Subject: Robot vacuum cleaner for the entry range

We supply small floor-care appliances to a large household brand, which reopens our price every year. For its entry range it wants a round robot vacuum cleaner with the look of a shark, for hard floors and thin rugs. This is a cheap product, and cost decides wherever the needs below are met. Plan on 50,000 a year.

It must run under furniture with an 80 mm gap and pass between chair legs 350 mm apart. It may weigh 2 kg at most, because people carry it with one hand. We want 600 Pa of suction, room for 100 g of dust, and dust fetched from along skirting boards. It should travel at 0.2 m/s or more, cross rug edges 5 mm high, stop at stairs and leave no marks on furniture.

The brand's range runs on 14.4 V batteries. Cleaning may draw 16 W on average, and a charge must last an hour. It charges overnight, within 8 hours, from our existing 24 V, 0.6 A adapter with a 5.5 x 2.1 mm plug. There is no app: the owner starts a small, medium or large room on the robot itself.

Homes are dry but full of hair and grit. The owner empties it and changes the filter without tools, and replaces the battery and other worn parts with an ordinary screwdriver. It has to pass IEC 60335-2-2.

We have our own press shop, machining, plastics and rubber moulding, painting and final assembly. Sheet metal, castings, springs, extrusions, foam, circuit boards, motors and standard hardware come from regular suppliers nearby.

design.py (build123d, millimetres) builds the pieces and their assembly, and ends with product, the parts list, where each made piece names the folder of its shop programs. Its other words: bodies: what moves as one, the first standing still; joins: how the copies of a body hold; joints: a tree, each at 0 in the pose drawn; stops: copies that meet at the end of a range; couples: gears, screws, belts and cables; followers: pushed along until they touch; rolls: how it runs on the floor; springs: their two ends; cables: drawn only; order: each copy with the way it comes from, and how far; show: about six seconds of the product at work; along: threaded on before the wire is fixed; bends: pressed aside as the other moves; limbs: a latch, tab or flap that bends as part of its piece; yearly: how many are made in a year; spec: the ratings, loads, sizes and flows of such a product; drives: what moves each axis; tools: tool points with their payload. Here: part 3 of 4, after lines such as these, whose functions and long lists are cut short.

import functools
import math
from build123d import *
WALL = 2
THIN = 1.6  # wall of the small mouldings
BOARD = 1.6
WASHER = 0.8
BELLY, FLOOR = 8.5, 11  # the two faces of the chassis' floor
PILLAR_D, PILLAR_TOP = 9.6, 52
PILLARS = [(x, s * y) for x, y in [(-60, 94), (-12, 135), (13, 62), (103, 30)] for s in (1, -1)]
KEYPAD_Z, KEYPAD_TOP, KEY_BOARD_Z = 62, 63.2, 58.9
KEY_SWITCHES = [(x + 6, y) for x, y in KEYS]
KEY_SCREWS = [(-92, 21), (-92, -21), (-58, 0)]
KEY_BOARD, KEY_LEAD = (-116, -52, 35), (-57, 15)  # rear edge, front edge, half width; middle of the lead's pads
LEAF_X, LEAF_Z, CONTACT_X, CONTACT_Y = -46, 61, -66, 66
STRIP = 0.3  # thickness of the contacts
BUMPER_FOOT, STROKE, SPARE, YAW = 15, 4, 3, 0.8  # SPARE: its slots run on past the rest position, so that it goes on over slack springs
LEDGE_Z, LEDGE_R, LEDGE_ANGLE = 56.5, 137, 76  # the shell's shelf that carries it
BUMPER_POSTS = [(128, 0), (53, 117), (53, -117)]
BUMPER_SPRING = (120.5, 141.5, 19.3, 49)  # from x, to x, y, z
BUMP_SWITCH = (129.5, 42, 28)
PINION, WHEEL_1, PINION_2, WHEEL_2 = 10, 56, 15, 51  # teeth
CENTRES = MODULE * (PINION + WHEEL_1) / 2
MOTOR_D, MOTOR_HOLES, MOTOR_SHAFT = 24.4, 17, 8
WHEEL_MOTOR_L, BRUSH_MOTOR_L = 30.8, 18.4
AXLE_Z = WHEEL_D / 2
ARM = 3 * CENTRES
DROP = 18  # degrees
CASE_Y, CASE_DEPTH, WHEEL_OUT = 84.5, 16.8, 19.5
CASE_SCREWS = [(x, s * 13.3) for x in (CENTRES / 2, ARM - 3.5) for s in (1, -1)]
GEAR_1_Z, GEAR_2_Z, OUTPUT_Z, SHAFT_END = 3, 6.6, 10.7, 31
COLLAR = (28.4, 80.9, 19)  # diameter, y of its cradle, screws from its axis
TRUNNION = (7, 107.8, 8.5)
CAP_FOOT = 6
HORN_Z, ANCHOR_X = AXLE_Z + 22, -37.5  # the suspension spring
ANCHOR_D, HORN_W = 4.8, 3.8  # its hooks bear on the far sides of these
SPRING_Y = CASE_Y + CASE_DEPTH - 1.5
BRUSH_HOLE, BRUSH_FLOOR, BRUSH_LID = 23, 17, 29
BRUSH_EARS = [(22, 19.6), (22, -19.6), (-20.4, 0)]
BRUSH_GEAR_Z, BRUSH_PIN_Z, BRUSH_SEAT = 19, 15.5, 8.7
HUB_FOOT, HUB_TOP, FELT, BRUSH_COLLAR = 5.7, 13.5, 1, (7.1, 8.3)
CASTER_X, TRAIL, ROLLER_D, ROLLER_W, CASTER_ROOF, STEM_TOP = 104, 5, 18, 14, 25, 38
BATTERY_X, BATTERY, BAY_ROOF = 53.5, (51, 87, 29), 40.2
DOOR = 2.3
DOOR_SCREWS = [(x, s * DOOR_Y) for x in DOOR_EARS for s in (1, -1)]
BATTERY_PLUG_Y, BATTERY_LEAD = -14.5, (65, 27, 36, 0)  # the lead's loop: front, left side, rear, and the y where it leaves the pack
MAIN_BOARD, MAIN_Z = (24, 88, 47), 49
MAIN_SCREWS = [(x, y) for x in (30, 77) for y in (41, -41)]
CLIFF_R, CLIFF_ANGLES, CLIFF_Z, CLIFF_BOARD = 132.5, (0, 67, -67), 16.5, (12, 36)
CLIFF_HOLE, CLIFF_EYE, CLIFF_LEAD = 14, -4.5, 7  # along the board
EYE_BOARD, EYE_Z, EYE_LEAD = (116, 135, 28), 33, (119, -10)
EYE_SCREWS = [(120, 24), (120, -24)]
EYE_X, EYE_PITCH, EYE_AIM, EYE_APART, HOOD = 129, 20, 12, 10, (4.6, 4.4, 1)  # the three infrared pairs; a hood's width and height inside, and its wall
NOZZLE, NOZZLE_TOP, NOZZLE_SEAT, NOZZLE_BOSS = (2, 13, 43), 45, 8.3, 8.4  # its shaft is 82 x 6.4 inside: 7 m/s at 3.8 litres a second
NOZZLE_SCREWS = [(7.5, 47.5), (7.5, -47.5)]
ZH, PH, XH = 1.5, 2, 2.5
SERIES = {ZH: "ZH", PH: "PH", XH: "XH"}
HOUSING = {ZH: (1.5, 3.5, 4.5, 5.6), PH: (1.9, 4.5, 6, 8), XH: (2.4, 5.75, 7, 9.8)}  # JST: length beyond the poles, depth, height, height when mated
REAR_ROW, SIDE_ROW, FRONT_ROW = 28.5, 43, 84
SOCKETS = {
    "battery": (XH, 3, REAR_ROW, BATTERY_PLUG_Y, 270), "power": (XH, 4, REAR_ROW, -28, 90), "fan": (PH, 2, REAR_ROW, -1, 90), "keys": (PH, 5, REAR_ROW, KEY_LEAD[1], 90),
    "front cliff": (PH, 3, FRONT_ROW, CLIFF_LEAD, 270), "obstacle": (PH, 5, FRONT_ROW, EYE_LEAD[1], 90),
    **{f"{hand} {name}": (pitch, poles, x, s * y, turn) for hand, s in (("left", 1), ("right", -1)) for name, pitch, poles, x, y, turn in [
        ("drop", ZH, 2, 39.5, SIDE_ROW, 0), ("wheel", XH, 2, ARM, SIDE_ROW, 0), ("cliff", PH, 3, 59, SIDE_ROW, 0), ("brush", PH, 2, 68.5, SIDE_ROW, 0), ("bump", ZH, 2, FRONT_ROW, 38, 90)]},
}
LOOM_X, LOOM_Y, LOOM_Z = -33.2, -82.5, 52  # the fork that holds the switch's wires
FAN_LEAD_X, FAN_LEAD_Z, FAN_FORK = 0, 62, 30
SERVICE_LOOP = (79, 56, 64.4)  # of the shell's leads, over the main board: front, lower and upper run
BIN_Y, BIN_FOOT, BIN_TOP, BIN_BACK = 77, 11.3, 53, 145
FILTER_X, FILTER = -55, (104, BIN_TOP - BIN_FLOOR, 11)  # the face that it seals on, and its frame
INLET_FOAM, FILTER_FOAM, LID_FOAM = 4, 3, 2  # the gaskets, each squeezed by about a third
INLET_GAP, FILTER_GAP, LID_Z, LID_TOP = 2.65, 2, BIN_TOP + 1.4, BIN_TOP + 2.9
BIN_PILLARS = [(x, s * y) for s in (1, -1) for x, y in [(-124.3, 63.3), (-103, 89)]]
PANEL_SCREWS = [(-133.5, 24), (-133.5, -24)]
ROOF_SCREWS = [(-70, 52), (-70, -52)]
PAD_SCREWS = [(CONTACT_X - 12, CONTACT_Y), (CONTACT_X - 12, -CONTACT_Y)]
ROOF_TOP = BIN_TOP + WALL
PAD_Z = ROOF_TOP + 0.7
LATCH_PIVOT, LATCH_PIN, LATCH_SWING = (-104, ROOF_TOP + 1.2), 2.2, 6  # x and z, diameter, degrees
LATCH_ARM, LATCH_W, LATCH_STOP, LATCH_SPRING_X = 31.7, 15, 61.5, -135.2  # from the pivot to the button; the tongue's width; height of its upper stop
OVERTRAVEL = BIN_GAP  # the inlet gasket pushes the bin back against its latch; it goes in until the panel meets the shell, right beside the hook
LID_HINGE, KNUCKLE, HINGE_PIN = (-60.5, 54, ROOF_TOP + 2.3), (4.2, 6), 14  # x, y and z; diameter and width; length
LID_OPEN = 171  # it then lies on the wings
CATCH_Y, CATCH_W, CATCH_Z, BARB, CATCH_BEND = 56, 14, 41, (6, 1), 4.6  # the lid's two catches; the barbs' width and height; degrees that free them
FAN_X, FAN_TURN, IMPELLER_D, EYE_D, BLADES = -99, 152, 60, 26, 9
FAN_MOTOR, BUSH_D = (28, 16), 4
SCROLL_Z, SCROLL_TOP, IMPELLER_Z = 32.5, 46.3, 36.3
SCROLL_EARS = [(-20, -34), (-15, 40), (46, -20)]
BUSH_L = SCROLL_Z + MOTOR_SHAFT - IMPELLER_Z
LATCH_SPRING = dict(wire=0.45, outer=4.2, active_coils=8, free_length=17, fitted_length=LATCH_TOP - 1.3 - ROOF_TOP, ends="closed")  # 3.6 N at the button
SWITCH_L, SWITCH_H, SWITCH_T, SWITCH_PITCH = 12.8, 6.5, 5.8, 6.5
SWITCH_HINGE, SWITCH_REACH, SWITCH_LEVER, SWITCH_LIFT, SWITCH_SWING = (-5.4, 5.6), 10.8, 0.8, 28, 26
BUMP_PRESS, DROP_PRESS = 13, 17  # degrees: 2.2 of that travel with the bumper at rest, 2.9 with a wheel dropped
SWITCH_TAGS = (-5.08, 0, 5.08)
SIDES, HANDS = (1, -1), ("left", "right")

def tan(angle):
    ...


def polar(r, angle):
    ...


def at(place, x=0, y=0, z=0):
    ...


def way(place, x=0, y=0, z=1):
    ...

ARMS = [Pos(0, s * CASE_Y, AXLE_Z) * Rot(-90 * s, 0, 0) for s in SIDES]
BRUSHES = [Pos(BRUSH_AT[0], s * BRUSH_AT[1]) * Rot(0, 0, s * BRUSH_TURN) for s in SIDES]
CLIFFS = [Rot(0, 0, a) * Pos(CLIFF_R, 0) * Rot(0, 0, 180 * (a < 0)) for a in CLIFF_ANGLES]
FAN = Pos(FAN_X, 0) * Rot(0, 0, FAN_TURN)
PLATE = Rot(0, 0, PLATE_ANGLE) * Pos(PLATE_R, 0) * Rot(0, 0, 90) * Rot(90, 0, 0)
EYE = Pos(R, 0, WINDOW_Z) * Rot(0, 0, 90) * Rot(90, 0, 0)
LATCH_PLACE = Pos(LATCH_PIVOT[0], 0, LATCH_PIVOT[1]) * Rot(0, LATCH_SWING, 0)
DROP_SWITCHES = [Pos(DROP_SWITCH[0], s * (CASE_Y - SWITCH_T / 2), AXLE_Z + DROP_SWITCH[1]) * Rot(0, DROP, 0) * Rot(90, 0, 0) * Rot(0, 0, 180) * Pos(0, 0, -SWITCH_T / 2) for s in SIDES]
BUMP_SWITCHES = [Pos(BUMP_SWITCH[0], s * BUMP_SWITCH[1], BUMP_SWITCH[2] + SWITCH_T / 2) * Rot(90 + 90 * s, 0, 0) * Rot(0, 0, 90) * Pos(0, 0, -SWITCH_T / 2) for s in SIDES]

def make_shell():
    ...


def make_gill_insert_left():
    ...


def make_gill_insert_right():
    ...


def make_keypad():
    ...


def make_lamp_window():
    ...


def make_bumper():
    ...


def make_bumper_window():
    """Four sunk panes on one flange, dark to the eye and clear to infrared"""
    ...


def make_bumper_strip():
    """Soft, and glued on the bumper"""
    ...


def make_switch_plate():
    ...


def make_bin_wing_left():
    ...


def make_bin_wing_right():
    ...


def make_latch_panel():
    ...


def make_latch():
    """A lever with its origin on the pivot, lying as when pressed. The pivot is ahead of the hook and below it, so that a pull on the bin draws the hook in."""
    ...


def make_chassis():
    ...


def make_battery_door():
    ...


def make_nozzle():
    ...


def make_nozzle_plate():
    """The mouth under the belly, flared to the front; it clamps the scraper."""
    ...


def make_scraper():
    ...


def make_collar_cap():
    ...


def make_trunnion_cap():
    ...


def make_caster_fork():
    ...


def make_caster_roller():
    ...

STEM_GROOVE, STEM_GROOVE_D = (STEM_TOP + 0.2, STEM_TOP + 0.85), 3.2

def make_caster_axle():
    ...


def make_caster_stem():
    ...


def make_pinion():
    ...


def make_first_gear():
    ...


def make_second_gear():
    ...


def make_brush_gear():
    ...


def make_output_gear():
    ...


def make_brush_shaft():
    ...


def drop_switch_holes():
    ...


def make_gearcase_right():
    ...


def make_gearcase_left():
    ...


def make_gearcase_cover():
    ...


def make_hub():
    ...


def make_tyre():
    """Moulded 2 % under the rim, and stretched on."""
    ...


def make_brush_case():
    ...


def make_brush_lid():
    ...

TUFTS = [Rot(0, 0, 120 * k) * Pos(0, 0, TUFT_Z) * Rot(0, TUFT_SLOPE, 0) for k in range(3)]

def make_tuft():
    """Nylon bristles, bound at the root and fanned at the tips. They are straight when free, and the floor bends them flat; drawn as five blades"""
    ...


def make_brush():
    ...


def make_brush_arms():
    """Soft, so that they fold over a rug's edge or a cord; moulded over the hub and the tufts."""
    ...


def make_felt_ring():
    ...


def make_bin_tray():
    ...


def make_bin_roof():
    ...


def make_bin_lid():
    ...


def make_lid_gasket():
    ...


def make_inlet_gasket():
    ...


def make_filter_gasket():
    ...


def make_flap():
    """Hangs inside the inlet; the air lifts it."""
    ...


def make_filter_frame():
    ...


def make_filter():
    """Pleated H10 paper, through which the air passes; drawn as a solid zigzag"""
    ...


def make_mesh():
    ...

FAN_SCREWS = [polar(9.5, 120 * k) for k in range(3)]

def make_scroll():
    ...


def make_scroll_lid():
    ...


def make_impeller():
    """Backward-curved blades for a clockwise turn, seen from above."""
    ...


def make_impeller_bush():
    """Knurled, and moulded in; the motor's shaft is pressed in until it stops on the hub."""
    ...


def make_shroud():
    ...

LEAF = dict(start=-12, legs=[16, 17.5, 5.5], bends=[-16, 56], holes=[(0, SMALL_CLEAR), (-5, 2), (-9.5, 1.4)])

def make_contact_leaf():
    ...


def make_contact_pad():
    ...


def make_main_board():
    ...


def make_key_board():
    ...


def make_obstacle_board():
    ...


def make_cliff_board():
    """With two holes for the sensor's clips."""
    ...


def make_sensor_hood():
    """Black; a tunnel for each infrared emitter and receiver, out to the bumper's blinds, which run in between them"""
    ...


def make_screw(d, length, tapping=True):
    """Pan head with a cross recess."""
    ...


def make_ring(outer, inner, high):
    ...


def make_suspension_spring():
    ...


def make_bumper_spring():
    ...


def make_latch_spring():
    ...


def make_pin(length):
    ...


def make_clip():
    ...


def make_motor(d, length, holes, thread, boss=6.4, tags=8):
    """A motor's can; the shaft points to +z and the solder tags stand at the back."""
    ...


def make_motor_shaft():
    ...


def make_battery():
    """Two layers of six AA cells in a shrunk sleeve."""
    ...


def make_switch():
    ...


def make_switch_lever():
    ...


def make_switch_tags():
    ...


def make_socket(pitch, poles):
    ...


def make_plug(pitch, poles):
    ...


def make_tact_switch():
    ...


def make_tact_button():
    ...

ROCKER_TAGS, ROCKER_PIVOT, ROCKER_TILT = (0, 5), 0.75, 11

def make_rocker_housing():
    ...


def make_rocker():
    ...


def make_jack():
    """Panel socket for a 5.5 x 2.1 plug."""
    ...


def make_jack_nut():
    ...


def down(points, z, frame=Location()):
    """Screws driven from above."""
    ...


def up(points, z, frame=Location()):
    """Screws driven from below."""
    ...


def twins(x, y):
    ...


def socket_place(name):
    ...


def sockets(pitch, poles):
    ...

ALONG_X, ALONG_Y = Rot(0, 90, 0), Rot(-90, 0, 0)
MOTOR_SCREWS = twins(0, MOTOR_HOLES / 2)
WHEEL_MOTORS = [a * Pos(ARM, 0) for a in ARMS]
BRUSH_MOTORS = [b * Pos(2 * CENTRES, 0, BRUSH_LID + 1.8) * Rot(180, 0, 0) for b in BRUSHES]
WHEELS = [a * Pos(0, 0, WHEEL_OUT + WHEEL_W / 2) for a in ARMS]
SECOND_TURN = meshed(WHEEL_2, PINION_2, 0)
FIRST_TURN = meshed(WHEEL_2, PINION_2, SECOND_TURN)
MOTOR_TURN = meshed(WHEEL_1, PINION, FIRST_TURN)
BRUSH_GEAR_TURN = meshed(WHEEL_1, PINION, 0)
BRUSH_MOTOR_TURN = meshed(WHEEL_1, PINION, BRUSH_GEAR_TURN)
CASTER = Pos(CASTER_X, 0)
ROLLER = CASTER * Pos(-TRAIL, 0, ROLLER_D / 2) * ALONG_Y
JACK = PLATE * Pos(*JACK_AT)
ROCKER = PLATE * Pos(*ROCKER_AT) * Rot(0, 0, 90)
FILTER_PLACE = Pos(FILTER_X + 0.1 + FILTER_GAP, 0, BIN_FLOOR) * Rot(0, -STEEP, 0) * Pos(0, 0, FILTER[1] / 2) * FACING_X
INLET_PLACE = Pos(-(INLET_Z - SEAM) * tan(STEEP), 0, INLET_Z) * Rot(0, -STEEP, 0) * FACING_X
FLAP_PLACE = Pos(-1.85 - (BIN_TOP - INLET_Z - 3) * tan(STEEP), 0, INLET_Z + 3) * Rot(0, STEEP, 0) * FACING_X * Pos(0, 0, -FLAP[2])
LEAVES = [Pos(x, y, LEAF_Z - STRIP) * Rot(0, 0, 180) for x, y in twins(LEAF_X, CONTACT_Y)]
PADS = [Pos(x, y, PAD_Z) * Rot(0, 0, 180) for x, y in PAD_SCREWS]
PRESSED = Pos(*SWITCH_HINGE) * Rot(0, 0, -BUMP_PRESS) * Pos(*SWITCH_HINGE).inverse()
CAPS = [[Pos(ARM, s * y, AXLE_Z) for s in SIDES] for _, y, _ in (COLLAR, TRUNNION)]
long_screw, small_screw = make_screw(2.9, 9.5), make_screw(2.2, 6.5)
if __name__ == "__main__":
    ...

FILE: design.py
    switch_screw, m3_screw, m2_screw = make_screw(1.7, 9.5), make_screw(3, 5, False), make_screw(2, 4, False)
    washer, shaft, pinion = make_ring(11, 3.7, WASHER), make_motor_shaft(), make_pinion()
    switch, lever, tags = make_switch(), make_switch_lever(), make_switch_tags()
    copies = lambda piece, places: [place * piece for place in places]
    assembly = Compound(children=[
        make_chassis(),  # Chassis-1
        make_shell(),  # Top shell-1
        make_gill_insert_left(),  # Gill insert left-1
        make_gill_insert_right(),  # Gill insert right-1
        make_keypad(),  # Keypad-1
        make_lamp_window(),  # Lamp window-1
        Pos(0, 0, KEY_BOARD_Z) * make_key_board(),  # Key board-1
        *copies(make_tact_switch(), down(KEY_SWITCHES, KEY_BOARD_Z + BOARD)),  # Tact switch
        *copies(make_tact_button(), down(KEY_SWITCHES, KEY_BOARD_Z + BOARD)),  # Tact button
        *copies(make_screw(2.2, 6), up(KEY_SCREWS, KEY_BOARD_Z)),  # Key board screw
        *copies(make_contact_leaf(), LEAVES),  # Contact leaf
        *copies(make_screw(2.2, 4.5), up(twins(LEAF_X, CONTACT_Y), LEAF_Z - STRIP)),  # Leaf screw
        *copies(long_screw, up(PILLARS, PILLAR_TOP - WALL)),  # Shell screw
        make_bumper(),  # Bumper-1
        EYE * make_bumper_window(),  # Bumper window-1
        make_bumper_strip(),  # Bumper strip-1
        *copies(washer, up(BUMPER_POSTS, LEDGE_Z - 0.2)),  # Bumper washer
        *copies(make_screw(2.9, 6.5), up(BUMPER_POSTS, LEDGE_Z - 0.2 - WASHER)),  # Bumper screw
        *copies(make_bumper_spring(), [Pos(BUMPER_SPRING[0], s * BUMPER_SPRING[2], BUMPER_SPRING[3]) * ALONG_X for s in SIDES]),  # Bumper spring
        *copies(switch, BUMP_SWITCHES),  # Bump switch
        *copies(lever, [place * PRESSED for place in BUMP_SWITCHES]),  # Bump lever
        *copies(tags, BUMP_SWITCHES),  # Bump terminals
        *copies(switch_screw, down(twins(BUMP_SWITCH[0], BUMP_SWITCH[1] - SWITCH_PITCH / 2), BUMP_SWITCH[2] + SWITCH_T)),  # Bump switch screw
        PLATE * make_switch_plate(),  # Switch plate-1
        JACK * make_jack(),  # Charging socket-1
        JACK * Pos(0, 0, -WALL - 4) * Rot(0, 0, 30) * make_jack_nut(),  # Socket nut-1
        ROCKER * make_rocker_housing(),  # Main switch-1
        ROCKER * make_rocker(),  # Rocker-1
        ARMS[0] * make_gearcase_left(),  # Gearcase left-1
        ARMS[1] * make_gearcase_right(),  # Gearcase right-1
        *copies(make_gearcase_cover(), ARMS),  # Gearcase cover
        *copies(small_screw, [p for a in ARMS for p in down(CASE_SCREWS, CASE_DEPTH + THIN, a)]),  # Gearcase screw
        *copies(make_motor(MOTOR_D, WHEEL_MOTOR_L, MOTOR_SCREWS, 3), WHEEL_MOTORS),  # Wheel motor
        *copies(shaft, WHEEL_MOTORS),  # Wheel motor shaft
        *copies(m3_screw, [p for m in WHEEL_MOTORS for p in down(MOTOR_SCREWS, WALL, m)]),  # Wheel motor screw
        *copies(pinion, [m * Pos(0, 0, GEAR_1_Z - 0.5) * Rot(0, 0, MOTOR_TURN) for m in WHEEL_MOTORS]),  # Pinion
        *copies(make_pin(16), [a * Pos(k * CENTRES, 0, 1) for a in ARMS for k in (2, 1)]),  # Gear pin
        *copies(make_first_gear(), [a * Pos(2 * CENTRES, 0, GEAR_1_Z) * Rot(0, 0, FIRST_TURN) for a in ARMS]),  # First gear
        *copies(make_second_gear(), [a * Pos(CENTRES, 0, GEAR_2_Z) * Rot(0, 0, SECOND_TURN) for a in ARMS]),  # Second gear
        *copies(make_output_gear(), ARMS),  # Output gear
        *copies(make_hub(), WHEELS),  # Wheel hub
        *copies(make_tyre(), WHEELS),  # Tyre
        *copies(long_screw, [a * Pos(0, 0, SHAFT_END + THIN) for a in ARMS]),  # Wheel screw
        *copies(switch, DROP_SWITCHES),  # Drop switch
        *copies(lever, DROP_SWITCHES),  # Drop lever
        *copies(tags, DROP_SWITCHES),  # Drop terminals
        *copies(switch_screw, [p for a, s in zip(ARMS, SIDES) for p in up([(drop_switch_holes()[0][0], -s * drop_switch_holes()[0][1])], -SWITCH_T, a)]),  # Drop switch screw
        *copies(make_collar_cap(), CAPS[0]),  # Collar cap
        *copies(make_trunnion_cap(), CAPS[1]),  # Trunnion cap
        *copies(make_screw(2.9, 13), [c * Pos(s * bearing[2], 0, CAP_FOOT) for caps, bearing in zip(CAPS, (COLLAR, TRUNNION)) for c in caps for s in SIDES]),  # Cap screw
        *copies(make_suspension_spring(), [Pos(x - ANCHOR_D / 2, y, HORN_Z) * ALONG_X for x, y in twins(ANCHOR_X, SPRING_Y)]),  # Suspension spring
        *copies(make_ring(7, 3.2, 0.5), down(twins(ANCHOR_X, SPRING_Y), HORN_Z + 0.7)),  # Anchor washer
        *copies(small_screw, down(twins(ANCHOR_X, SPRING_Y), HORN_Z + 1.2)),  # Anchor screw
        *copies(make_brush_case(), BRUSHES),  # Brush case
        *copies(make_brush_lid(), BRUSHES),  # Brush lid
        *copies(long_screw, [p for b in BRUSHES for p in down(BRUSH_EARS, BRUSH_LID + 1.8, b)]),  # Brush case screw
        *copies(make_motor(MOTOR_D, BRUSH_MOTOR_L, MOTOR_SCREWS, 2), BRUSH_MOTORS),  # Brush motor
        *copies(shaft, BRUSH_MOTORS),  # Brush motor shaft
        *copies(m2_screw, [p for m in BRUSH_MOTORS for p in down(MOTOR_SCREWS, 1.8, m)]),  # Brush motor screw
        *copies(pinion, [b * Pos(2 * CENTRES, 0, BRUSH_GEAR_Z + 3.9) * Rot(0, 0, BRUSH_MOTOR_TURN) for b in BRUSHES]),  # Pinion
        *copies(make_pin(14), [b * Pos(CENTRES, 0, BRUSH_PIN_Z) for b in BRUSHES]),  # Brush gear pin
        *copies(make_brush_gear(), [b * Pos(CENTRES, 0, BRUSH_GEAR_Z + 7.3) * Rot(0, 0, BRUSH_GEAR_TURN) * Rot(180, 0, 0) for b in BRUSHES]),  # Brush gear
        *copies(make_brush_shaft(), BRUSHES),  # Brush output gear
        *copies(make_felt_ring(), [b * Pos(0, 0, HUB_TOP) for b in BRUSHES]),  # Felt ring
        *copies(make_brush(), BRUSHES),  # Side brush
        *copies(make_brush_arms(), BRUSHES),  # Brush arms
        *copies(make_tuft(), [b * t for b in BRUSHES for t in TUFTS]),  # Bristle tuft
        *copies(small_screw, [p for b in BRUSHES for p in up([(0, 0)], BRUSH_SEAT - 1.2, b)]),  # Brush screw
        CASTER * make_caster_fork(),  # Caster fork-1
        CASTER * make_caster_stem(),  # Caster stem-1
        CASTER * Pos(0, 0, STEM_GROOVE[0]) * make_clip(),  # Caster clip-1
        ROLLER * make_caster_roller(),  # Caster roller-1
        ROLLER * make_caster_axle(),  # Caster axle-1
        make_nozzle(),  # Nozzle-1
        make_nozzle_plate(),  # Nozzle plate-1
        make_scraper(),  # Scraper-1
        *copies(long_screw, up(NOZZLE_SCREWS, NOZZLE_SEAT)),  # Nozzle screw
        Pos(BATTERY_X, 0, BELLY + DOOR + BATTERY[2] / 2) * make_battery(),  # Battery pack-1
        make_battery_door(),  # Battery door-1
        *copies(small_screw, up(DOOR_SCREWS, 11.3)),  # Door screw
        Pos(0, 0, MAIN_Z) * make_main_board(),  # Main board-1
        *copies(make_screw(2.9, 8), down(MAIN_SCREWS, MAIN_Z + BOARD)),  # Main board screw
        *copies(make_socket(ZH, 2), sockets(ZH, 2)),  # Socket ZH2
        *copies(make_plug(ZH, 2), sockets(ZH, 2)),  # Plug ZH2
        *copies(make_socket(PH, 2), sockets(PH, 2)),  # Socket PH2
        *copies(make_plug(PH, 2), sockets(PH, 2)),  # Plug PH2
        *copies(make_socket(PH, 3), sockets(PH, 3)),  # Socket PH3
        *copies(make_plug(PH, 3), sockets(PH, 3)),  # Plug PH3
        *copies(make_socket(PH, 5), sockets(PH, 5)),  # Socket PH5
        *copies(make_plug(PH, 5), sockets(PH, 5)),  # Plug PH5
        *copies(make_socket(XH, 2), sockets(XH, 2)),  # Socket XH2
        *copies(make_plug(XH, 2), sockets(XH, 2)),  # Plug XH2
        *copies(make_socket(XH, 3), sockets(XH, 3)),  # Socket XH3
        *copies(make_plug(XH, 3), sockets(XH, 3)),  # Plug XH3
        *copies(make_socket(XH, 4), sockets(XH, 4)),  # Socket XH4
        *copies(make_plug(XH, 4), sockets(XH, 4)),  # Plug XH4
        *copies(make_cliff_board(), [c * Pos(0, 0, CLIFF_Z) for c in CLIFFS]),  # Cliff sensor board
        *copies(small_screw, [c * Pos(0, CLIFF_HOLE, CLIFF_Z + BOARD) for c in CLIFFS]),  # Cliff board screw
        Pos(0, 0, EYE_Z) * make_obstacle_board(),  # Obstacle board-1
        make_sensor_hood(),  # Sensor hood-1
        *copies(make_screw(2.2, 8), down(EYE_SCREWS, EYE_Z + BOARD + HOOD[2] + 0.2)),  # Obstacle board screw
        make_bin_tray(),  # Bin tray-1
        make_bin_roof(),  # Bin roof-1
        make_bin_wing_left(),  # Bin wing left-1
        make_bin_wing_right(),  # Bin wing right-1
        make_latch_panel(),  # Latch panel-1

        LATCH_PLACE * make_latch(),  # Latch-1
        Pos(LATCH_SPRING_X, 0, ROOF_TOP) * make_latch_spring(),  # Latch spring-1
        *copies(long_screw, up(PANEL_SCREWS, BIN_TOP)),  # Panel screw
        *copies(long_screw, up(BIN_PILLARS, BIN_TOP - THIN)),  # Wing screw
        *copies(make_contact_pad(), PADS),  # Contact pad
        *copies(small_screw, down(PAD_SCREWS, PAD_Z + STRIP)),  # Pad screw
        *copies(long_screw, down(ROOF_SCREWS, ROOF_TOP)),  # Roof screw
        *copies(make_pin(HINGE_PIN), [Pos(LID_HINGE[0], s * LID_HINGE[1] - HINGE_PIN / 2, LID_HINGE[2]) * ALONG_Y for s in SIDES]),  # Hinge pin
        make_bin_lid(),  # Bin lid-1
        Pos(0, 0, LID_Z - LID_FOAM) * make_lid_gasket(),  # Lid gasket-1
        INLET_PLACE * make_inlet_gasket(),  # Inlet gasket-1
        FLAP_PLACE * make_flap(),  # Inlet flap-1
        FILTER_PLACE * make_filter_frame(),  # Filter frame-1
        FILTER_PLACE * Pos(0, 0, -FILTER_FOAM) * make_filter_gasket(),  # Filter gasket-1
        FILTER_PLACE * make_filter(),  # Pleated filter-1
        FILTER_PLACE * Pos(0, 0, FILTER[2] - 1.9) * make_mesh(),  # Mesh prefilter-1
        FAN * make_scroll(),  # Fan scroll-1
        FAN * make_scroll_lid(),  # Scroll lid-1
        *copies(long_screw, down(SCROLL_EARS, SCROLL_TOP + 1.5, FAN)),  # Scroll screw
        FAN * Pos(0, 0, SCROLL_Z) * make_motor(*FAN_MOTOR, FAN_SCREWS, 2, 8, 0),  # Fan motor-1
        FAN * Pos(0, 0, SCROLL_Z) * shaft,  # Fan motor shaft-1
        *copies(m2_screw, down(FAN_SCREWS, SCROLL_Z + 1.8, FAN)),  # Fan motor screw
        FAN * Pos(0, 0, IMPELLER_Z) * make_impeller(),  # Impeller-1
        FAN * Pos(0, 0, IMPELLER_Z + BUSH_L) * Rot(180, 0, 0) * make_impeller_bush(),  # Impeller bush-1
        FAN * Pos(0, 0, IMPELLER_Z) * make_shroud(),  # Impeller shroud-1
    ])


# Wiring
# Rails: VBAT, the NiMH pack, 14.4 V (17.4 charged), 1.1 A at work, through a keyed plug, the 3 A fuse F1 and the main switch, which cuts all drives;
#        +5V from the regulator U2, 60 mA mean and 150 with all emitters lit, fed by the adapter or by the pack, which U7 and Q8 cut off below 11.3 V;
#        VIN, the 24 V 0.6 A adapter on the charging socket, through the fuse F2 and a diode, chopped into the pack by Q5 and L1 and held to 0.35 A by the current that U6 measures.
# The controller pulses the 12 V motors, so that their mean voltage stays at 12 for the side brushes and at 10 for the wheels. It ramps the wheels at 1 m/s2 at most,
#        so that the caster stays down, but brakes them at 2 m/s2 when a cliff sensor loses the floor.
# Wheel motors: H-bridges U3 and U4 (A4950, 3.5 A), which hold the 0.8 A of stall at 10 V down to 0.5 A to spare the gears, by the looms "left wheel" and "right wheel".
# Brush motors: MOSFETs Q1 and Q2, 0.35 A at stall, by "left brush" and "right brush". With plus on its marked tag (at its own +x) a motor turns clockwise, seen on the shaft;
#        the right one has the red lead there and the left one the blue, so that the brushes turn opposite ways and both sweep inward.
# Fan: MOSFET Q3, 0.55 A, by "fan" to the two leaves in the shell, and from the bin's pads to its motor. No current means no bin.
# Inputs of the controller U1: three cliff sensors ("cliff") and three obstacle sensors ("obstacle"), each read through U5 and the ADC with its emitter on and off,
#        two bump switches, which open, and two drop switches, which close ("bump", "drop"),
#        three keys and the lamp ("keys"), the pack's thermistor ("battery").

POWER_WIRE, MOTOR_WIRE, SIGNAL_WIRE, BEND = 1.3, 1.2, 1, 3.5  # AWG 22, 26 and 28; the bends' radius in diameters
ARCH, WHEEL_ARCH = 63.2, 64.7  # where the wires turn over their plugs
DOWN = (0, 0, -1)


def loom(d, colours, start, row, corners, ends=(), body="frame"):
    """Wires that lie a row apart, from start round the corners, and then each to its own end."""
    points, row, half = [Vector(p) for p in (start, *corners)], Vector(row), (len(colours) - 1) / 2
    legs = [(b - a).normalized() for a, b in zip(points, points[1:])]
    stations = [(points[0], legs[0], row)]
    for corner, a, b in zip(points[1:], legs, legs[1:]):
        axis, angle = a.cross(b).normalized(), a.get_angle(b)
        reach = (BEND * d + half * row.cross(axis).length) * tan(angle / 2)
        stations.append((corner - a * reach, a, row))
        row = row.rotate(Axis((0, 0, 0), axis), angle)
        stations.append((corner + b * reach, b, row))
    stations.append((points[-1], legs[-1], row))
    stations = stations[:1] + [b for a, b in zip(stations, stations[1:]) if (b[0] - a[0]).length > 1]
    plain = lambda vector: [round(v, 3) for v in vector]
    return [{"d": d, "finish": f"{colour} plastic", "through": [[body, plain(p + side * (k - half)), plain(heading)] for p, heading, side in stations] + list(ends[k:k + 1])}
            for k, colour in enumerate(colours)]


def from_plug(name, d, colours, corners, ends=(), arch=ARCH):
    pitch, _, x, y, _ = SOCKETS[name]
    place = socket_place(name)
    return loom(d, colours.split(), at(place, z=HOUSING[pitch][3]), way(place, pitch, 0, 0), [(x, y, arch), *corners], ends)


def wiring():
    (bx, by, b0, b1), (kx, ky), (ex, ey), inward = BATTERY_LEAD, KEY_LEAD, EYE_LEAD, way(PLATE)
    rear, front, side, high = REAR_ROW - 9.2, FRONT_ROW + 8.6, SIDE_ROW + 8.8, 64.95
    (loop, low, upper), knee = SERVICE_LOOP, REAR_ROW + 8.6  # with it the shell lifts 170 and its plugs stay in
    plug = at(socket_place("battery"), z=HOUSING[XH][3])
    cables = loom(POWER_WIRE, ["red", "black", "brown"], plug, (0, -XH, 0), [(bx, *plug[1:]), (bx, by, plug[2]), (b0, by, plug[2]), (b0, b1, plug[2]), (b0, b1, BELLY + DOOR + BATTERY[2])])
    ends = [["frame", at(JACK, 0, y, -13), [-0.8, -0.6, 0]] for y in (2, -2)] + [["frame", at(ROCKER, x, 0, -16.5), inward] for x in ROCKER_TAGS[::-1]]
    cables += from_plug("power", POWER_WIRE, "black yellow orange red", [(rear, -28, high), (rear, -28, LOOM_Z), (rear + 1.5, -71, LOOM_Z), (3, LOOM_Y, LOOM_Z), (-49.5, LOOM_Y, LOOM_Z), (-49.5, -97, LOOM_Z)], ends, high)
    cables += from_plug("keys", SIGNAL_WIRE, "black white grey violet green", [(knee, ky, 62.4), (knee, ky, low - 0.6), (loop, ky, low - 0.6), (loop, ky, upper - 0.2), (kx, ky, upper - 0.2), (kx, ky, KEY_BOARD_Z + BOARD)], arch=62.4)
    cables += from_plug("obstacle", SIGNAL_WIRE, "black red white grey violet", [(front, ey, ARCH), (front, ey, 46), (ex, ey, 46), (ex, ey, EYE_Z + BOARD)])
    cables += from_plug("front cliff", SIGNAL_WIRE, "black red white", [(front, CLIFF_LEAD, ARCH), (front, CLIFF_LEAD, 29.5), (CLIFF_R, CLIFF_LEAD, 29.5), (CLIFF_R, CLIFF_LEAD, CLIFF_Z + BOARD)])
    for k, (hand, s, colour) in enumerate(zip(HANDS, SIDES, ("black", "red"))):
        arm, (cx, cy, cz) = f"{hand} arm", at(CLIFFS[k + 1], 0, CLIFF_LEAD, CLIFF_Z + BOARD)
        drop, cliff, brush = (SOCKETS[f"{hand} {name}"][2] for name in ("drop", "cliff", "brush"))
        ends = [[arm, at(WHEEL_MOTORS[k], x, -s * 1.2, -WHEEL_MOTOR_L - 1.9), DOWN] for x in (-8, 8)]
        cables += from_plug(f"{hand} wheel", MOTOR_WIRE, "orange brown", [(ARM, s * side, WHEEL_ARCH), (ARM, s * side, 57)], ends, WHEEL_ARCH)
        ends = [[arm, at(DROP_SWITCHES[k], x, -5, SWITCH_T / 2), way(DROP_SWITCHES[k], 0, 1, 0)] for x in SWITCH_TAGS[1::-1]]
        cables += from_plug(f"{hand} drop", SIGNAL_WIRE, "black blue", [(drop, s * side, ARCH), (drop, s * side, 47), (drop, s * 66, 47)], ends)
        cables += from_plug(f"{hand} cliff", SIGNAL_WIRE, "black red white", [(cliff, s * 60, ARCH), (cliff, s * 80, 50.5), (cliff, s * 114, 50.5), (cx, cy, 36), (cx, cy, cz)])
        ends = [["frame", at(BRUSH_MOTORS[k], x, s * 1.2, -BRUSH_MOTOR_L - 1.9), way(BRUSHES[k], 0, s, 0)] for x in (-8 * s, 8 * s)]
        cables += from_plug(f"{hand} brush", MOTOR_WIRE, "red blue", [(brush, s * side, ARCH), (brush, s * side, 53), (brush + 7, s * side, 53)], ends)
        ends = [["frame", at(BUMP_SWITCHES[k], x, -4, SWITCH_T / 2 - s * 0.6), DOWN] for x in SWITCH_TAGS[1::-1]][::s]
        cables += from_plug(f"{hand} bump", SIGNAL_WIRE, "black green", [(front, s * 38, ARCH), (front, s * 38, 40), (108, s * 38, 40), (114.5, s * 44.5, 40), (124, s * 44.5, 40)], ends)
        # the fan's two leads, in the shell and in the bin
        x, y, z = at(socket_place("fan"), s * PH / 2, 0, HOUSING[PH][3])
        tail, tag = at(LEAVES[k], LEAF["start"], 0, STRIP / 2), at(PADS[k], 7.45, 0, -7.8)
        corners = [(x, y, 62.8), (knee + 2, y, 62.8), (knee + 14, y, low), (loop, y, low), (loop, y, upper), (22, y, upper), (FAN_LEAD_X, y, FAN_LEAD_Z), (FAN_LEAD_X, s * 52, FAN_LEAD_Z), (-18, tail[1], tail[2]), tail]
        cables += loom(MOTOR_WIRE, [colour], (x, y, z), (0, 0, 0), corners)
        can = polar(FAN_MOTOR[0] / 2, s * 62)
        slack = [(*tag[:2], 17), (-63, tag[1], 17), (-63, tag[1], 40), (-63, s * 44, 40), (-63, s * 44, 21), (-82, s * 30, 21)]  # the roof stands beside the tray while they are soldered
        cables += loom(MOTOR_WIRE, [colour], tag, (0, 0, 0), [*slack, (FAN_X + can[0], can[1], 21)], body="bin")
    return cables


CABLES = wiring()

# Product

def some(name, *numbers):
    return [f"{name}-{n}" for n in numbers]


def every(name, count):
    return some(name, *range(1, count + 1))


def of(name, side, count):
    """The copies that belong to the left (0) or the right (1) unit."""
    return some(name, *range(side * count + 1, side * count + count + 1))


def made(name, material, finish, **more):
    return {name: {"folder": name.lower().replace(" ", "_"), "material": material, "finish": finish, **more}}


def bought(what, *names, **more):
    return {name: {"bought": what, **more} for name in names}


def tapped(points, d, pitch):
    return [{"male": False, "d": d, "pitch": pitch, "from": [x, y, 0], "to": [x, y, -3.5]} for x, y in points]


def hinge(name, on, moves, frame, **more):
    return {"name": name, "type": "hinge", "on": on, "moves": moves, "at": at(frame), "axis": way(frame), **more}


def slide(name, on, moves, point, axis, stroke, **more):
    return {"name": name, "type": "slide", "on": on, "moves": moves, "at": point, "axis": axis, "range": [0, stroke], **more}


def put(what, side=None, travel=20, **more):
    return {"put": [what] if isinstance(what, str) else what, **({"from": side, "travel": travel} if side else {}), **more}


def group(name, *steps):
    return {"group": name, "steps": list(steps)}


ABOVE, BELOW, AHEAD, BEHIND = [0, 0, 1], [0, 0, -1], [1, 0, 0], [-1, 0, 0]
BLACK, YELLOW, WHITE = "#16171a plastic", "#ffee14 plastic", "#f0eee6 plastic"
KEY_NAMES = ("key M", "key S", "key L")
PLUGS = {f"{SERIES[pitch]}{poles}": len(sockets(pitch, poles)) for pitch, sizes in ((ZH, (2,)), (PH, (2, 3, 5)), (XH, (2, 3, 4))) for poles in sizes}
WHEEL_MOTOR = "brushed DC motor 370, 12 V 3 W, 5500 rpm, 3.3 mN m rated, 16 mN m and 1 A at stall"
BRUSH_MOTOR = "brushed DC motor 320, 12 V 1.2 W, 5000 rpm, 1.2 mN m rated, 6 mN m and 0.35 A at stall"
FAN_DRIVE = "brushless DC fan motor 2816 with built-in driver, 14.4 V 8 W, 12000 rpm, 4.5 mN m"
MICROSWITCH = "long-travel detector switch with lever, 13 x 6, 0.35 N, 4.6 mm of travel, 30 V 0.1 A"
TACT_SWITCH = "tactile switch 6 x 6 x 4.3, surface mount, 1.6 N"
ROCKER_SWITCH = "rectangular rocker switch 15 x 10.5, cut-out 13.5 x 8.5, 1-pole, 3 A"

PIECES = {
    **made("Chassis", "ABS", BLACK), **made("Top shell", "ABS", YELLOW),
    **made("Gill insert left", "ABS", "#a39a8c plastic"), **made("Gill insert right", "ABS", "#a39a8c plastic"),
    **made("Keypad", "ABS", "#e6e3e0 paint"), **made("Lamp window", "PC", "#2a1410 plastic"), **made("Switch plate", "ABS", BLACK),
    **made("Bumper", "ABS", "#3a393a plastic"), **made("Bumper window", "PC", "#2a1410 plastic"), **made("Bumper strip", "TPU", "black rubber"),
    **made("Gearcase left", "PA6", BLACK), **made("Gearcase right", "PA6", BLACK), **made("Gearcase cover", "PA6", BLACK),
    **made("Pinion", "brass C360", "brass"), **made("First gear", "acetal (POM)", WHITE), **made("Second gear", "PA6", WHITE), **made("Output gear", "acetal (POM)", WHITE),
    **made("Wheel hub", "ABS", BLACK), **made("Tyre", "rubber NR", "black rubber"),
    **made("Collar cap", "acetal (POM)", WHITE), **made("Trunnion cap", "acetal (POM)", WHITE),
    **made("Suspension spring", "stainless steel 304", "stainless steel"), **made("Bumper spring", "stainless steel 304", "stainless steel"), **made("Latch spring", "stainless steel 304", "stainless steel"),
    **made("Brush case", "PA6", BLACK), **made("Brush lid", "PA6", BLACK), **made("Brush gear", "PA6", WHITE), **made("Brush output gear", "acetal (POM)", WHITE),
    **made("Felt ring", "felt", "grey felt"), **made("Side brush", "PA6", BLACK), **made("Brush arms", "TPU", "black rubber"), **made("Sensor hood", "ABS", BLACK),
    **made("Caster fork", "acetal (POM)", BLACK), **made("Caster roller", "PA6", WHITE), **made("Caster stem", "cold-heading steel C10C", "zinc steel"), **made("Caster axle", "cold-heading steel C10C", "zinc steel"),
    **made("Nozzle", "ABS", BLACK), **made("Nozzle plate", "ABS", BLACK), **made("Scraper", "rubber EPDM", "grey rubber"), **made("Battery door", "ABS", BLACK),
    **made("Main board", "FR4", "green"), **made("Key board", "FR4", "green"), **made("Cliff sensor board", "FR4", "green"), **made("Obstacle board", "FR4", "green"),
    **made("Bin tray", "ABS", BLACK), **made("Bin roof", "ABS", BLACK), **made("Bin lid", "ABS", "clear"),
    **made("Bin wing left", "ABS", "#1d2226 plastic"), **made("Bin wing right", "ABS", "#1d2226 plastic"), **made("Latch panel", "ABS", "#24282e plastic"), **made("Latch", "ABS", "#8f94a3 plastic"),
    **made("Contact leaf", "phosphor bronze", "nickel", flexible=True), **made("Contact pad", "phosphor bronze", "nickel"),
    **made("Lid gasket", "foam", "grey foam"), **made("Inlet gasket", "foam", "grey foam"), **made("Filter gasket", "foam", "grey foam"),
    **made("Inlet flap", "rubber CR", "grey rubber"), **made("Filter frame", "ABS", "grey plastic"),
    **made("Fan scroll", "ABS", BLACK), **made("Scroll lid", "ABS", BLACK), **made("Impeller", "ABS", "grey plastic"), **made("Impeller shroud", "ABS", "grey plastic"), **made("Impeller bush", "brass C360", "brass"),
    **bought("TAPPING 2.9x9.5", "Shell screw", "Wheel screw", "Brush case screw", "Nozzle screw", "Panel screw", "Wing screw", "Roof screw", "Scroll screw"),
    **bought("TAPPING 2.9x6.5", "Bumper screw"), **bought("TAPPING 2.9x8", "Main board screw"), **bought("TAPPING 2.9x13", "Cap screw"), **bought("TAPPING 2.2x6", "Key board screw"),
    **bought("TAPPING 2.2x6.5", "Gearcase screw", "Anchor screw", "Brush screw", "Door screw", "Cliff board screw", "Pad screw"), **bought("TAPPING 2.2x8", "Obstacle board screw"),
    **bought("TAPPING 2.2x4.5", "Leaf screw"), **bought("TAPPING 1.7x9.5", "Bump switch screw", "Drop switch screw"),
    **bought("ISO7045 M3x5", "Wheel motor screw"), **bought("ISO7045 M2x4", "Brush motor screw", "Fan motor screw"),  # bought with a locking patch
    **bought("ISO2338 2x16", "Gear pin"), **bought("ISO2338 2x14", "Brush gear pin", "Hinge pin"),
    **bought("DIN6799 3.2", "Caster clip"), **bought("ISO7089 M3", "Anchor washer"), **bought("JACK 5.5x2.1", "Charging socket", finish=BLACK), **bought("ISO4035 M8x1", "Socket nut"),
    **bought("large or penny washer ISO7093 M3.5, 11 x 0.8, zinc steel", "Bumper washer", material="steel", finish="zinc steel", grams=0.5),
    **bought(WHEEL_MOTOR, "Wheel motor", material="steel", finish="zinc steel", grams=50, threads=tapped(MOTOR_SCREWS, 3, 0.5)),
    **bought(BRUSH_MOTOR, "Brush motor", material="steel", finish="zinc steel", grams=29, threads=tapped(MOTOR_SCREWS, 2, 0.4)),
    **bought(FAN_DRIVE, "Fan motor", material="steel", finish="zinc steel", grams=42, threads=tapped(FAN_SCREWS, 2, 0.4)),
    **{name + " shaft": {"bought": motor, "material": "steel", "finish": "steel", "grams": 0.33} for name, motor in (("Wheel motor", WHEEL_MOTOR), ("Brush motor", BRUSH_MOTOR), ("Fan motor", FAN_DRIVE))},
    **bought(MICROSWITCH, "Bump switch", "Drop switch", material="pbt", finish=BLACK, grams=0.45), **bought(MICROSWITCH, "Bump terminals", "Drop terminals", material="brass", finish="silver-plated", grams=0.066),
    **bought(MICROSWITCH, "Bump lever", "Drop lever", material="pom", finish=WHITE, grams=0.05),
    **bought(TACT_SWITCH, "Tact switch", material="pa6", finish=BLACK, grams=0.25), **bought(TACT_SWITCH, "Tact button", material="pom", finish="grey plastic", grams=0.03),
    **bought(ROCKER_SWITCH, "Main switch", material="pa66", finish=BLACK, grams=1.4), **bought(ROCKER_SWITCH, "Rocker", material="pa66", finish=BLACK, grams=0.5),
    **bought("NiMH battery pack, 12 AA cells, 14.4 V 1500 mAh, with fuse, thermal cut-out and thermistor", "Battery pack", material="pvc", finish="#2f8f4e plastic", grams=315),
    **{f"Socket {size}": {"bought": f"JST {size[:2]} board header, {size[2]} poles, {'side' if size == 'XH3' else 'top'} entry", "material": "pa66", "finish": WHITE} for size in PLUGS},
    **{f"Plug {size}": {"bought": f"JST {size[:2]} crimp housing with contacts, {size[2]} poles", "material": "pa66", "finish": WHITE} for size in PLUGS},
    **bought("nylon 66 bristle tuft, 60 long", "Bristle tuft", material="pa66", finish=BLACK, grams=0.22, flexible=True),
    **bought("pleated H10 filter paper, 100 x 36 x 8, 36 pleats", "Pleated filter", material="paper", finish="white", grams=4),
    **bought("nylon filter mesh, 100 x 36", "Mesh prefilter", material="pa6", finish="#c9c9c9 plastic", grams=0.4),
}

SOCKET_COPIES, PLUG_COPIES = ([copy for size, count in PLUGS.items() for copy in every(f"{half} {size}", count)] for half in ("Socket", "Plug"))
BODIES = {
    "frame": ["Chassis-1"],
    "bumper": ["Bumper-1", "Bumper window-1", "Bumper strip-1", *every("Bumper washer", 3), *every("Bumper screw", 3)],
    "caster": ["Caster fork-1", "Caster stem-1", "Caster clip-1", "Caster axle-1"], "roller": ["Caster roller-1"], "rocker": ["Rocker-1"],
    "bin": ["Bin tray-1", "Bin roof-1", "Bin wing left-1", "Bin wing right-1", "Latch panel-1", "Latch spring-1", "Inlet gasket-1", "Inlet flap-1", "Fan scroll-1", "Scroll lid-1", "Fan motor-1",
            *every("Panel screw", 2), *every("Wing screw", 4), *every("Contact pad", 2), *every("Pad screw", 2), *every("Hinge pin", 2), *every("Roof screw", 2), *every("Scroll screw", 3), *every("Fan motor screw", 3)],
    "latch": ["Latch-1"], "lid": ["Bin lid-1", "Lid gasket-1"], "filter": ["Filter frame-1", "Filter gasket-1", "Pleated filter-1", "Mesh prefilter-1"],
    "impeller": ["Fan motor shaft-1", "Impeller bush-1", "Impeller-1", "Impeller shroud-1"],
    **{f"{key} button": [f"Tact button-{k + 1}"] for k, key in enumerate(KEY_NAMES)},
}
JOINS = [
    ["Gill insert left-1", "Top shell-1", "glue"], ["Gill insert right-1", "Top shell-1", "glue"], ["Bumper window-1", "Bumper-1", "glue"], ["Bumper strip-1", "Bumper-1", "glue"],
    ["Main switch-1", "Switch plate-1", "snap"], ["Caster stem-1", "Caster fork-1", "press"], ["Caster axle-1", "Caster fork-1", "press"],
    *[[pin, "Bin roof-1", "press"] for pin in every("Hinge pin", 2)],
    ["Lid gasket-1", "Bin lid-1", "glue"], ["Inlet gasket-1", "Bin tray-1", "glue"], ["Inlet flap-1", "Bin tray-1", "glue"],
    ["Pleated filter-1", "Filter frame-1", "glue"], ["Mesh prefilter-1", "Filter frame-1", "glue"], ["Filter gasket-1", "Filter frame-1", "glue"],  # one cartridge, changed as a whole
    ["Impeller bush-1", "Fan motor shaft-1", "press"], ["Impeller bush-1", "Impeller-1", "overmould"], ["Impeller shroud-1", "Impeller-1", "weld"],
    *[[switch, "Key board-1", "solder"] for switch in every("Tact switch", 3)],
    *[[socket, "Main board-1", "solder"] for socket in SOCKET_COPIES],
    *[[plug, socket, "press"] for plug, socket in zip(PLUG_COPIES, SOCKET_COPIES)],  # their contacts and a friction lock hold them, and a hand pulls them out
]
BIN_OUT, CATCHES_OFF = {"latch": LATCH_SWING, "bin": 155}, {f"{hand} catch": CATCH_BEND for hand in HANDS}
JOINTS = [
    {"name": "bumper", "type": "turn-slide", "on": "frame", "moves": "bumper", "at": [*BUMPER_POSTS[0], LEDGE_Z], "axis": BEHIND, "about": ABOVE, "range": {"slide": [0, STROKE], "turn": [-YAW, YAW]},
     "after": {"bumper.slide": STROKE / 2}},
    hinge("caster swivel", "frame", "caster", CASTER * Pos(0, 0, CASTER_ROOF)), hinge("caster roller", "caster", "roller", ROLLER),
    hinge("main switch", "frame", "rocker", ROCKER * Pos(0, 0, ROCKER_PIVOT) * ALONG_Y, range=[0, 2 * ROCKER_TILT]),
    slide("bin", "frame", "bin", [-70, 0, BIN_FOOT], BEHIND, 155, range=[-OVERTRAVEL, 155], comes_out=True, after={"latch": LATCH_SWING}, holds_by=["Latch-1", "Top shell-1"]),
    hinge("latch", "bin", "latch", LATCH_PLACE * Rot(90, 0, 0), range=[0, LATCH_SWING]),
    hinge("lid", "bin", "lid", Pos(LID_HINGE[0], 0, LID_HINGE[2]) * Rot(90, 0, 0), range=[0, LID_OPEN], holds_by=["Bin lid-1", "Bin tray-1"], after={**BIN_OUT, **CATCHES_OFF}),
    slide("filter", "bin", "filter", at(FILTER_PLACE), ABOVE, 40, comes_out=True, holds_by=["Filter gasket-1", "Bin tray-1"], after={**BIN_OUT, **CATCHES_OFF, "lid": LID_OPEN}),
    hinge("fan", "bin", "impeller", FAN * Pos(0, 0, SCROLL_Z)),
    *[slide(f"{key} switch", "frame", f"{key} button", [*p, KEY_BOARD_Z + BOARD + 4.3], BELOW, 0.25) for key, p in zip(KEY_NAMES, KEY_SWITCHES)],
]
STOPS = [
    # The springs (1 N each) seat the bumper on two posts of the chassis, beside the switches, whose levers have 2.4 of travel left.
    {"joint": "bumper.slide", "at": 0, "between": ["Bumper-1", "Chassis-1"]}, {"joint": "bumper.slide", "at": STROKE, "between": ["Bumper-1", "Top shell-1"]},
    {"joint": "bin", "at": -OVERTRAVEL, "between": ["Latch panel-1", "Top shell-1"]},
    {"joint": "lid", "at": 0, "between": ["Lid gasket-1", "Bin tray-1"]}, {"joint": "lid", "at": LID_OPEN, "between": ["Bin lid-1", "Bin wing left-1"]},
    {"joint": "filter", "at": 0, "between": ["Filter frame-1", "Bin tray-1"]},
    {"joint": "latch", "at": 0, "between": ["Latch-1", "Latch panel-1"]}, {"joint": "latch", "at": LATCH_SWING, "between": ["Latch-1", "Bin roof-1"]},
]
COUPLES = []
FOLLOWERS = [{"joint": f"{key} switch", "between": [f"Tact button-{k + 1}", key], "toward": -1} for k, key in enumerate(KEY_NAMES)]
SPRINGS = [{"copy": "Latch spring-1", "from": ["bin", [LATCH_SPRING_X, 0, ROOF_TOP]], "to": ["latch", [LATCH_SPRING_X, 0, ROOF_TOP + LATCH_SPRING["fitted_length"]]]}]
DRIVES = [{"joint": "fan", "by": ["Fan motor-1", "Fan motor shaft-1"], "rated": 0.0045, "peak": 0.012, "speed": 12000 * 6}]
UNITS = []

for k, (hand, s, arm, brush) in enumerate(zip(HANDS, SIDES, ARMS, BRUSHES)):
    n, case, out = k + 1, f"Gearcase {hand}-1", [0, s, 0]
    inboard, pins = [0, -s, 0], of("Gear pin", k, 2)
    axis = lambda x: Pos(x, s * (CASE_Y + CASE_DEPTH / 2), AXLE_Z) * ALONG_Y
    switch_pivot = Pos(*SWITCH_HINGE, SWITCH_T / 2) * Rot(180, 0, 0)
    BODIES |= {
        f"{hand} arm": [case, f"Gearcase cover-{n}", f"Wheel motor-{n}", f"Drop switch-{n}", f"Drop terminals-{n}", f"Drop switch screw-{n}", *pins, *of("Gearcase screw", k, 4), *of("Wheel motor screw", k, 2)],
        f"{hand} wheel": [f"Output gear-{n}", f"Wheel hub-{n}", f"Tyre-{n}", f"Wheel screw-{n}"],
        f"{hand} second gear": [f"Second gear-{n}"], f"{hand} first gear": [f"First gear-{n}"], f"{hand} wheel rotor": [f"Wheel motor shaft-{n}", f"Pinion-{n}"],
        f"{hand} brush": [f"Brush output gear-{n}", f"Side brush-{n}", f"Brush arms-{n}", f"Brush screw-{n}", f"Felt ring-{n}", *of("Bristle tuft", k, 3)],
        f"{hand} brush gear": [f"Brush gear-{n}"], f"{hand} brush rotor": [f"Brush motor shaft-{n}", f"Pinion-{n + 2}"],
        f"{hand} drop lever": [f"Drop lever-{n}"], f"{hand} bump lever": [f"Bump lever-{n}"],
    }
    # The tyre is stretched on over a ridge, and each gear pin is shut in by the cover, which carries its other end
    JOINS += [[f"Pinion-{n}", f"Wheel motor shaft-{n}", "press"], [f"Pinion-{n + 2}", f"Brush motor shaft-{n}", "press"], [f"Tyre-{n}", f"Wheel hub-{n}", "press"],
              *[[pin, case, "press"] for pin in pins], [f"Brush gear pin-{n}", f"Brush case-{n}", "press"], *[[insert, f"Brush arms-{n}", "overmould"] for insert in (f"Side brush-{n}", *of("Bristle tuft", k, 3))]]
    JOINTS += [
        hinge(f"{hand} suspension", "frame", f"{hand} arm", axis(ARM) * Rot(180, 0, 0), range=[0, DROP], lifted=True),
        hinge(f"{hand} wheel", f"{hand} arm", f"{hand} wheel", axis(0)),
        hinge(f"{hand} second gear", f"{hand} arm", f"{hand} second gear", axis(CENTRES)),
        hinge(f"{hand} first gear", f"{hand} arm", f"{hand} first gear", axis(2 * CENTRES)),
        hinge(f"{hand} wheel rotor", f"{hand} arm", f"{hand} wheel rotor", axis(ARM)),
        *[hinge(f"{hand} {name}", "frame", f"{hand} {name}", brush * Pos(i * CENTRES, 0, BRUSH_GEAR_Z + 2)) for i, name in enumerate(("brush", "brush gear", "brush rotor"))],
        hinge(f"{hand} drop switch", f"{hand} arm", f"{hand} drop lever", DROP_SWITCHES[k] * switch_pivot, range=[0, SWITCH_SWING]),
        hinge(f"{hand} bump switch", "frame", f"{hand} bump lever", BUMP_SWITCHES[k] * switch_pivot, range=[-BUMP_PRESS, SWITCH_SWING - BUMP_PRESS]),
    ]
    STOPS += [{"joint": f"{hand} suspension", "at": end, "between": [case, "Chassis-1"]} for end in (0, DROP)]
    COUPLES += [{"follows": f"{hand} {follows}", "drive": f"{hand} {drive}", "ratio": -wheel / small, "between": between} for follows, drive, wheel, small, between in [
        ("second gear", "wheel", WHEEL_2, PINION_2, [f"Second gear-{n}", f"Output gear-{n}"]),
        ("first gear", "second gear", WHEEL_2, PINION_2, [f"First gear-{n}", f"Second gear-{n}"]),
        ("wheel rotor", "first gear", WHEEL_1, PINION, [f"Pinion-{n}", f"First gear-{n}"]),
        ("brush gear", "brush", WHEEL_1, PINION, [f"Brush gear-{n}", f"Brush output gear-{n}"]),
        ("brush rotor", "brush gear", WHEEL_1, PINION, [f"Pinion-{n + 2}", f"Brush gear-{n}"])]]
    FOLLOWERS += [{"joint": f"{hand} drop switch", "between": [f"Drop lever-{n}", "Chassis-1"], "toward": -1}, {"joint": f"{hand} bump switch", "between": [f"Bump lever-{n}", "Bumper-1"], "toward": -1}]
    SPRINGS += [
        {"copy": f"Suspension spring-{n}", "from": ["frame", [ANCHOR_X - ANCHOR_D / 2, s * SPRING_Y, HORN_Z]], "to": [f"{hand} arm", [ARM + HORN_W / 2, s * SPRING_Y, HORN_Z]]},
        {"copy": f"Bumper spring-{n}", "from": ["frame", [BUMPER_SPRING[0], s * BUMPER_SPRING[2], BUMPER_SPRING[3]]], "to": ["bumper", [BUMPER_SPRING[1], s * BUMPER_SPRING[2], BUMPER_SPRING[3]]]}]
    # 3.3 mN m (7.4 at the driver's limit) x 64.7 x 0.73 at 67 rpm on 10 V, which is 0.21 m/s; 1.2 mN m x 31.4 x 0.8 at 160 rpm
    DRIVES += [{"joint": f"{hand} wheel", "by": [f"Wheel motor-{n}", f"Wheel motor shaft-{n}"], "rated": 0.15, "peak": 0.35, "speed": 67 * 6},
               {"joint": f"{hand} brush", "by": [f"Brush motor-{n}", f"Brush motor shaft-{n}"], "rated": 0.03, "peak": 0.1, "speed": 159 * 6}]
    UNITS += [
        group(f"{hand} wheel motor", put([f"Wheel motor-{n}", f"Wheel motor shaft-{n}"]), put(f"Pinion-{n}", out)),
        group(f"{hand} tyre", put(f"Wheel hub-{n}"), put(f"Tyre-{n}", out)),
        group(f"{hand} wheel module", put(case), put(f"@{hand} wheel motor", inboard), put(of("Wheel motor screw", k, 2), out, 25), put(pins, out),
              put(f"First gear-{n}", out), put(f"Second gear-{n}", out), put(f"Output gear-{n}", out), put(f"Gearcase cover-{n}", out, 25), put(of("Gearcase screw", k, 4), out),
              put(f"@{hand} tyre", out), put(f"Wheel screw-{n}", out), put([f"Drop switch-{n}", f"Drop lever-{n}", f"Drop terminals-{n}"], inboard), put(f"Drop switch screw-{n}", inboard)),
        group(f"{hand} brush motor", put([f"Brush motor-{n}", f"Brush motor shaft-{n}"]), put(f"Pinion-{n + 2}", BELOW)),
        group(f"{hand} brush lid", put(f"Brush lid-{n}"), put(f"@{hand} brush motor", ABOVE), put(of("Brush motor screw", k, 2), BELOW)),
        group(f"{hand} brush drive", put(f"Brush case-{n}"), put(f"Brush gear pin-{n}", ABOVE), put(f"Brush output gear-{n}", ABOVE, 30), put(f"Brush gear-{n}", ABOVE), put(f"@{hand} brush lid", ABOVE)),
        group(f"{hand} side brush", put(f"Side brush-{n}"), put(f"Brush arms-{n}", ABOVE), *[put(tuft, way(brush * place, 1, 0, 0)) for tuft, place in zip(of("Bristle tuft", k, 3), TUFTS)]),
    ]

ORDER = [
    *UNITS,
    group("caster", put("Caster fork-1"), put("Caster stem-1", BELOW, 30), put("Caster roller-1", BELOW), put("Caster axle-1", [0, -1, 0], 30)),
    group("switch plate", put("Switch plate-1"), put("Charging socket-1", way(PLATE)), put("Socket nut-1", way(PLATE, z=-1)), put(["Main switch-1", "Rocker-1"], way(PLATE), 25)),
    group("key board", put("Key board-1"), *[put([f"Tact switch-{n}", f"Tact button-{n}"], ABOVE) for n in (1, 2, 3)]),
    group("main board", put("Main board-1"), put([s for s in SOCKET_COPIES if "XH3" not in s], ABOVE), put("Socket XH3-1", BELOW)),
    group("bumper", put("Bumper-1"), put("Bumper window-1", path=[[-9, 0, 0], [0, 0, -30]]), put("Bumper strip-1", AHEAD)),
    *[group(f"bumper screw {n}", put(f"Bumper screw-{n}"), put(f"Bumper washer-{n}", ABOVE)) for n in (1, 2, 3)],
    group("shell", put("Top shell-1"), put(["Gill insert left-1", "Gill insert right-1", "Lamp window-1"], BELOW, 50), put("Keypad-1", BELOW, 50), put("@key board", BELOW, 50), put(every("Key board screw", 3), BELOW, 50),
          put(every("Contact leaf", 2), BELOW, 50), put(every("Leaf screw", 2), BELOW, 50), put(every("Bumper spring", 2), AHEAD), put("@bumper", path=[[SPARE - 0.2, 0, 0], [0, 0, 60]]),
          *[put(f"@bumper screw {n}", BELOW, 50) for n in (1, 2, 3)]),
    group("impeller", put("Impeller bush-1"), put("Impeller-1", ABOVE), put("Impeller shroud-1", ABOVE)),
    group("fan", put("Fan scroll-1"), put(["Fan motor-1", "Fan motor shaft-1"], BELOW), put(every("Fan motor screw", 3), ABOVE), put("@impeller", ABOVE), put("Scroll lid-1", ABOVE)),
    group("bin roof", put("Bin roof-1"), put("Latch spring-1", ABOVE), put("Latch-1", ABOVE), put("Latch panel-1", ABOVE, 50), put(every("Panel screw", 2), BELOW, 40),
          put(every("Contact pad", 2), ABOVE), put(every("Pad screw", 2), ABOVE)),  # the fan's leads are soldered to the pads before the roof goes on
    group("filter", put("Filter frame-1"), put("Mesh prefilter-1", BEHIND), put("Pleated filter-1", BEHIND), put("Filter gasket-1", BEHIND)),
    group("lid", put("Bin lid-1"), put("Lid gasket-1", BELOW)),
    group("bin", put("Bin tray-1"), put("Inlet gasket-1", AHEAD), put("Inlet flap-1", path=[[-10, 0, 0], [0, 0, 40]]), put("@fan", ABOVE, 50), put(every("Scroll screw", 3), ABOVE),
          put("@bin roof", ABOVE, 50), put(every("Roof screw", 2), ABOVE), put(["Bin wing left-1", "Bin wing right-1"], ABOVE, 50),
          put(every("Wing screw", 4), BELOW, 55), put("@filter", ABOVE, 50), put("@lid", turn={"at": [LID_HINGE[0], 0, LID_HINGE[2]], "axis": [0, -1, 0], "angle": 30}, path=[[0, 0, 30]]),
          put("Hinge pin-1", [0, 1, 0], 30), put("Hinge pin-2", [0, -1, 0], 30)),
    put("Chassis-1"), put("@caster", BELOW, 40), put("Caster clip-1", BEHIND, 8),
    put("Nozzle-1", ABOVE, 50), put("Scraper-1", BELOW), put("Nozzle plate-1", BELOW), put(every("Nozzle screw", 2), BELOW),
    put(every("Cliff sensor board", 3), ABOVE, 40), put(every("Cliff board screw", 3), ABOVE, 40), put("Obstacle board-1", ABOVE, 30), put("Sensor hood-1", ABOVE, 30), put(every("Obstacle board screw", 2), ABOVE, 30),
    *[put([f"Bump switch-{n}", f"Bump lever-{n}", f"Bump terminals-{n}"], ABOVE, 30) for n in (1, 2)], put(every("Bump switch screw", 2), ABOVE, 30),
    *[put(f"@{hand} {unit}", ABOVE, 60) for hand in HANDS for unit in ("brush drive", "wheel module")], put(every("Brush case screw", 6), ABOVE, 40),
    put([*every("Collar cap", 2), *every("Trunnion cap", 2)], ABOVE, 40), put(every("Cap screw", 8), ABOVE, 40),
    put(every("Suspension spring", 2), ABOVE), put(every("Anchor washer", 2), ABOVE), put(every("Anchor screw", 2), ABOVE),
    put("@switch plate", ABOVE, 45), put("@main board", ABOVE), put(every("Main board screw", 4), ABOVE),
    put("@bin", BEHIND, 160), put([p for p in PLUG_COPIES if "XH3" not in p], ABOVE),  # those of the keys and the fan hang on the shell, which is held 150 above on their service loops
    put("@shell", ABOVE, 60), put(every("Shell screw", 8), BELOW, 55),
    put("Plug XH3-1", path=[[8, 0, 0], [0, 0, -45]]), put("Battery pack-1", BELOW, 40), put("Battery door-1", BELOW), put(every("Door screw", 4), BELOW),
    put(every("Felt ring", 2), BELOW), *[put(f"@{hand} side brush", BELOW) for hand in HANDS], put(every("Brush screw", 2), BELOW),
]
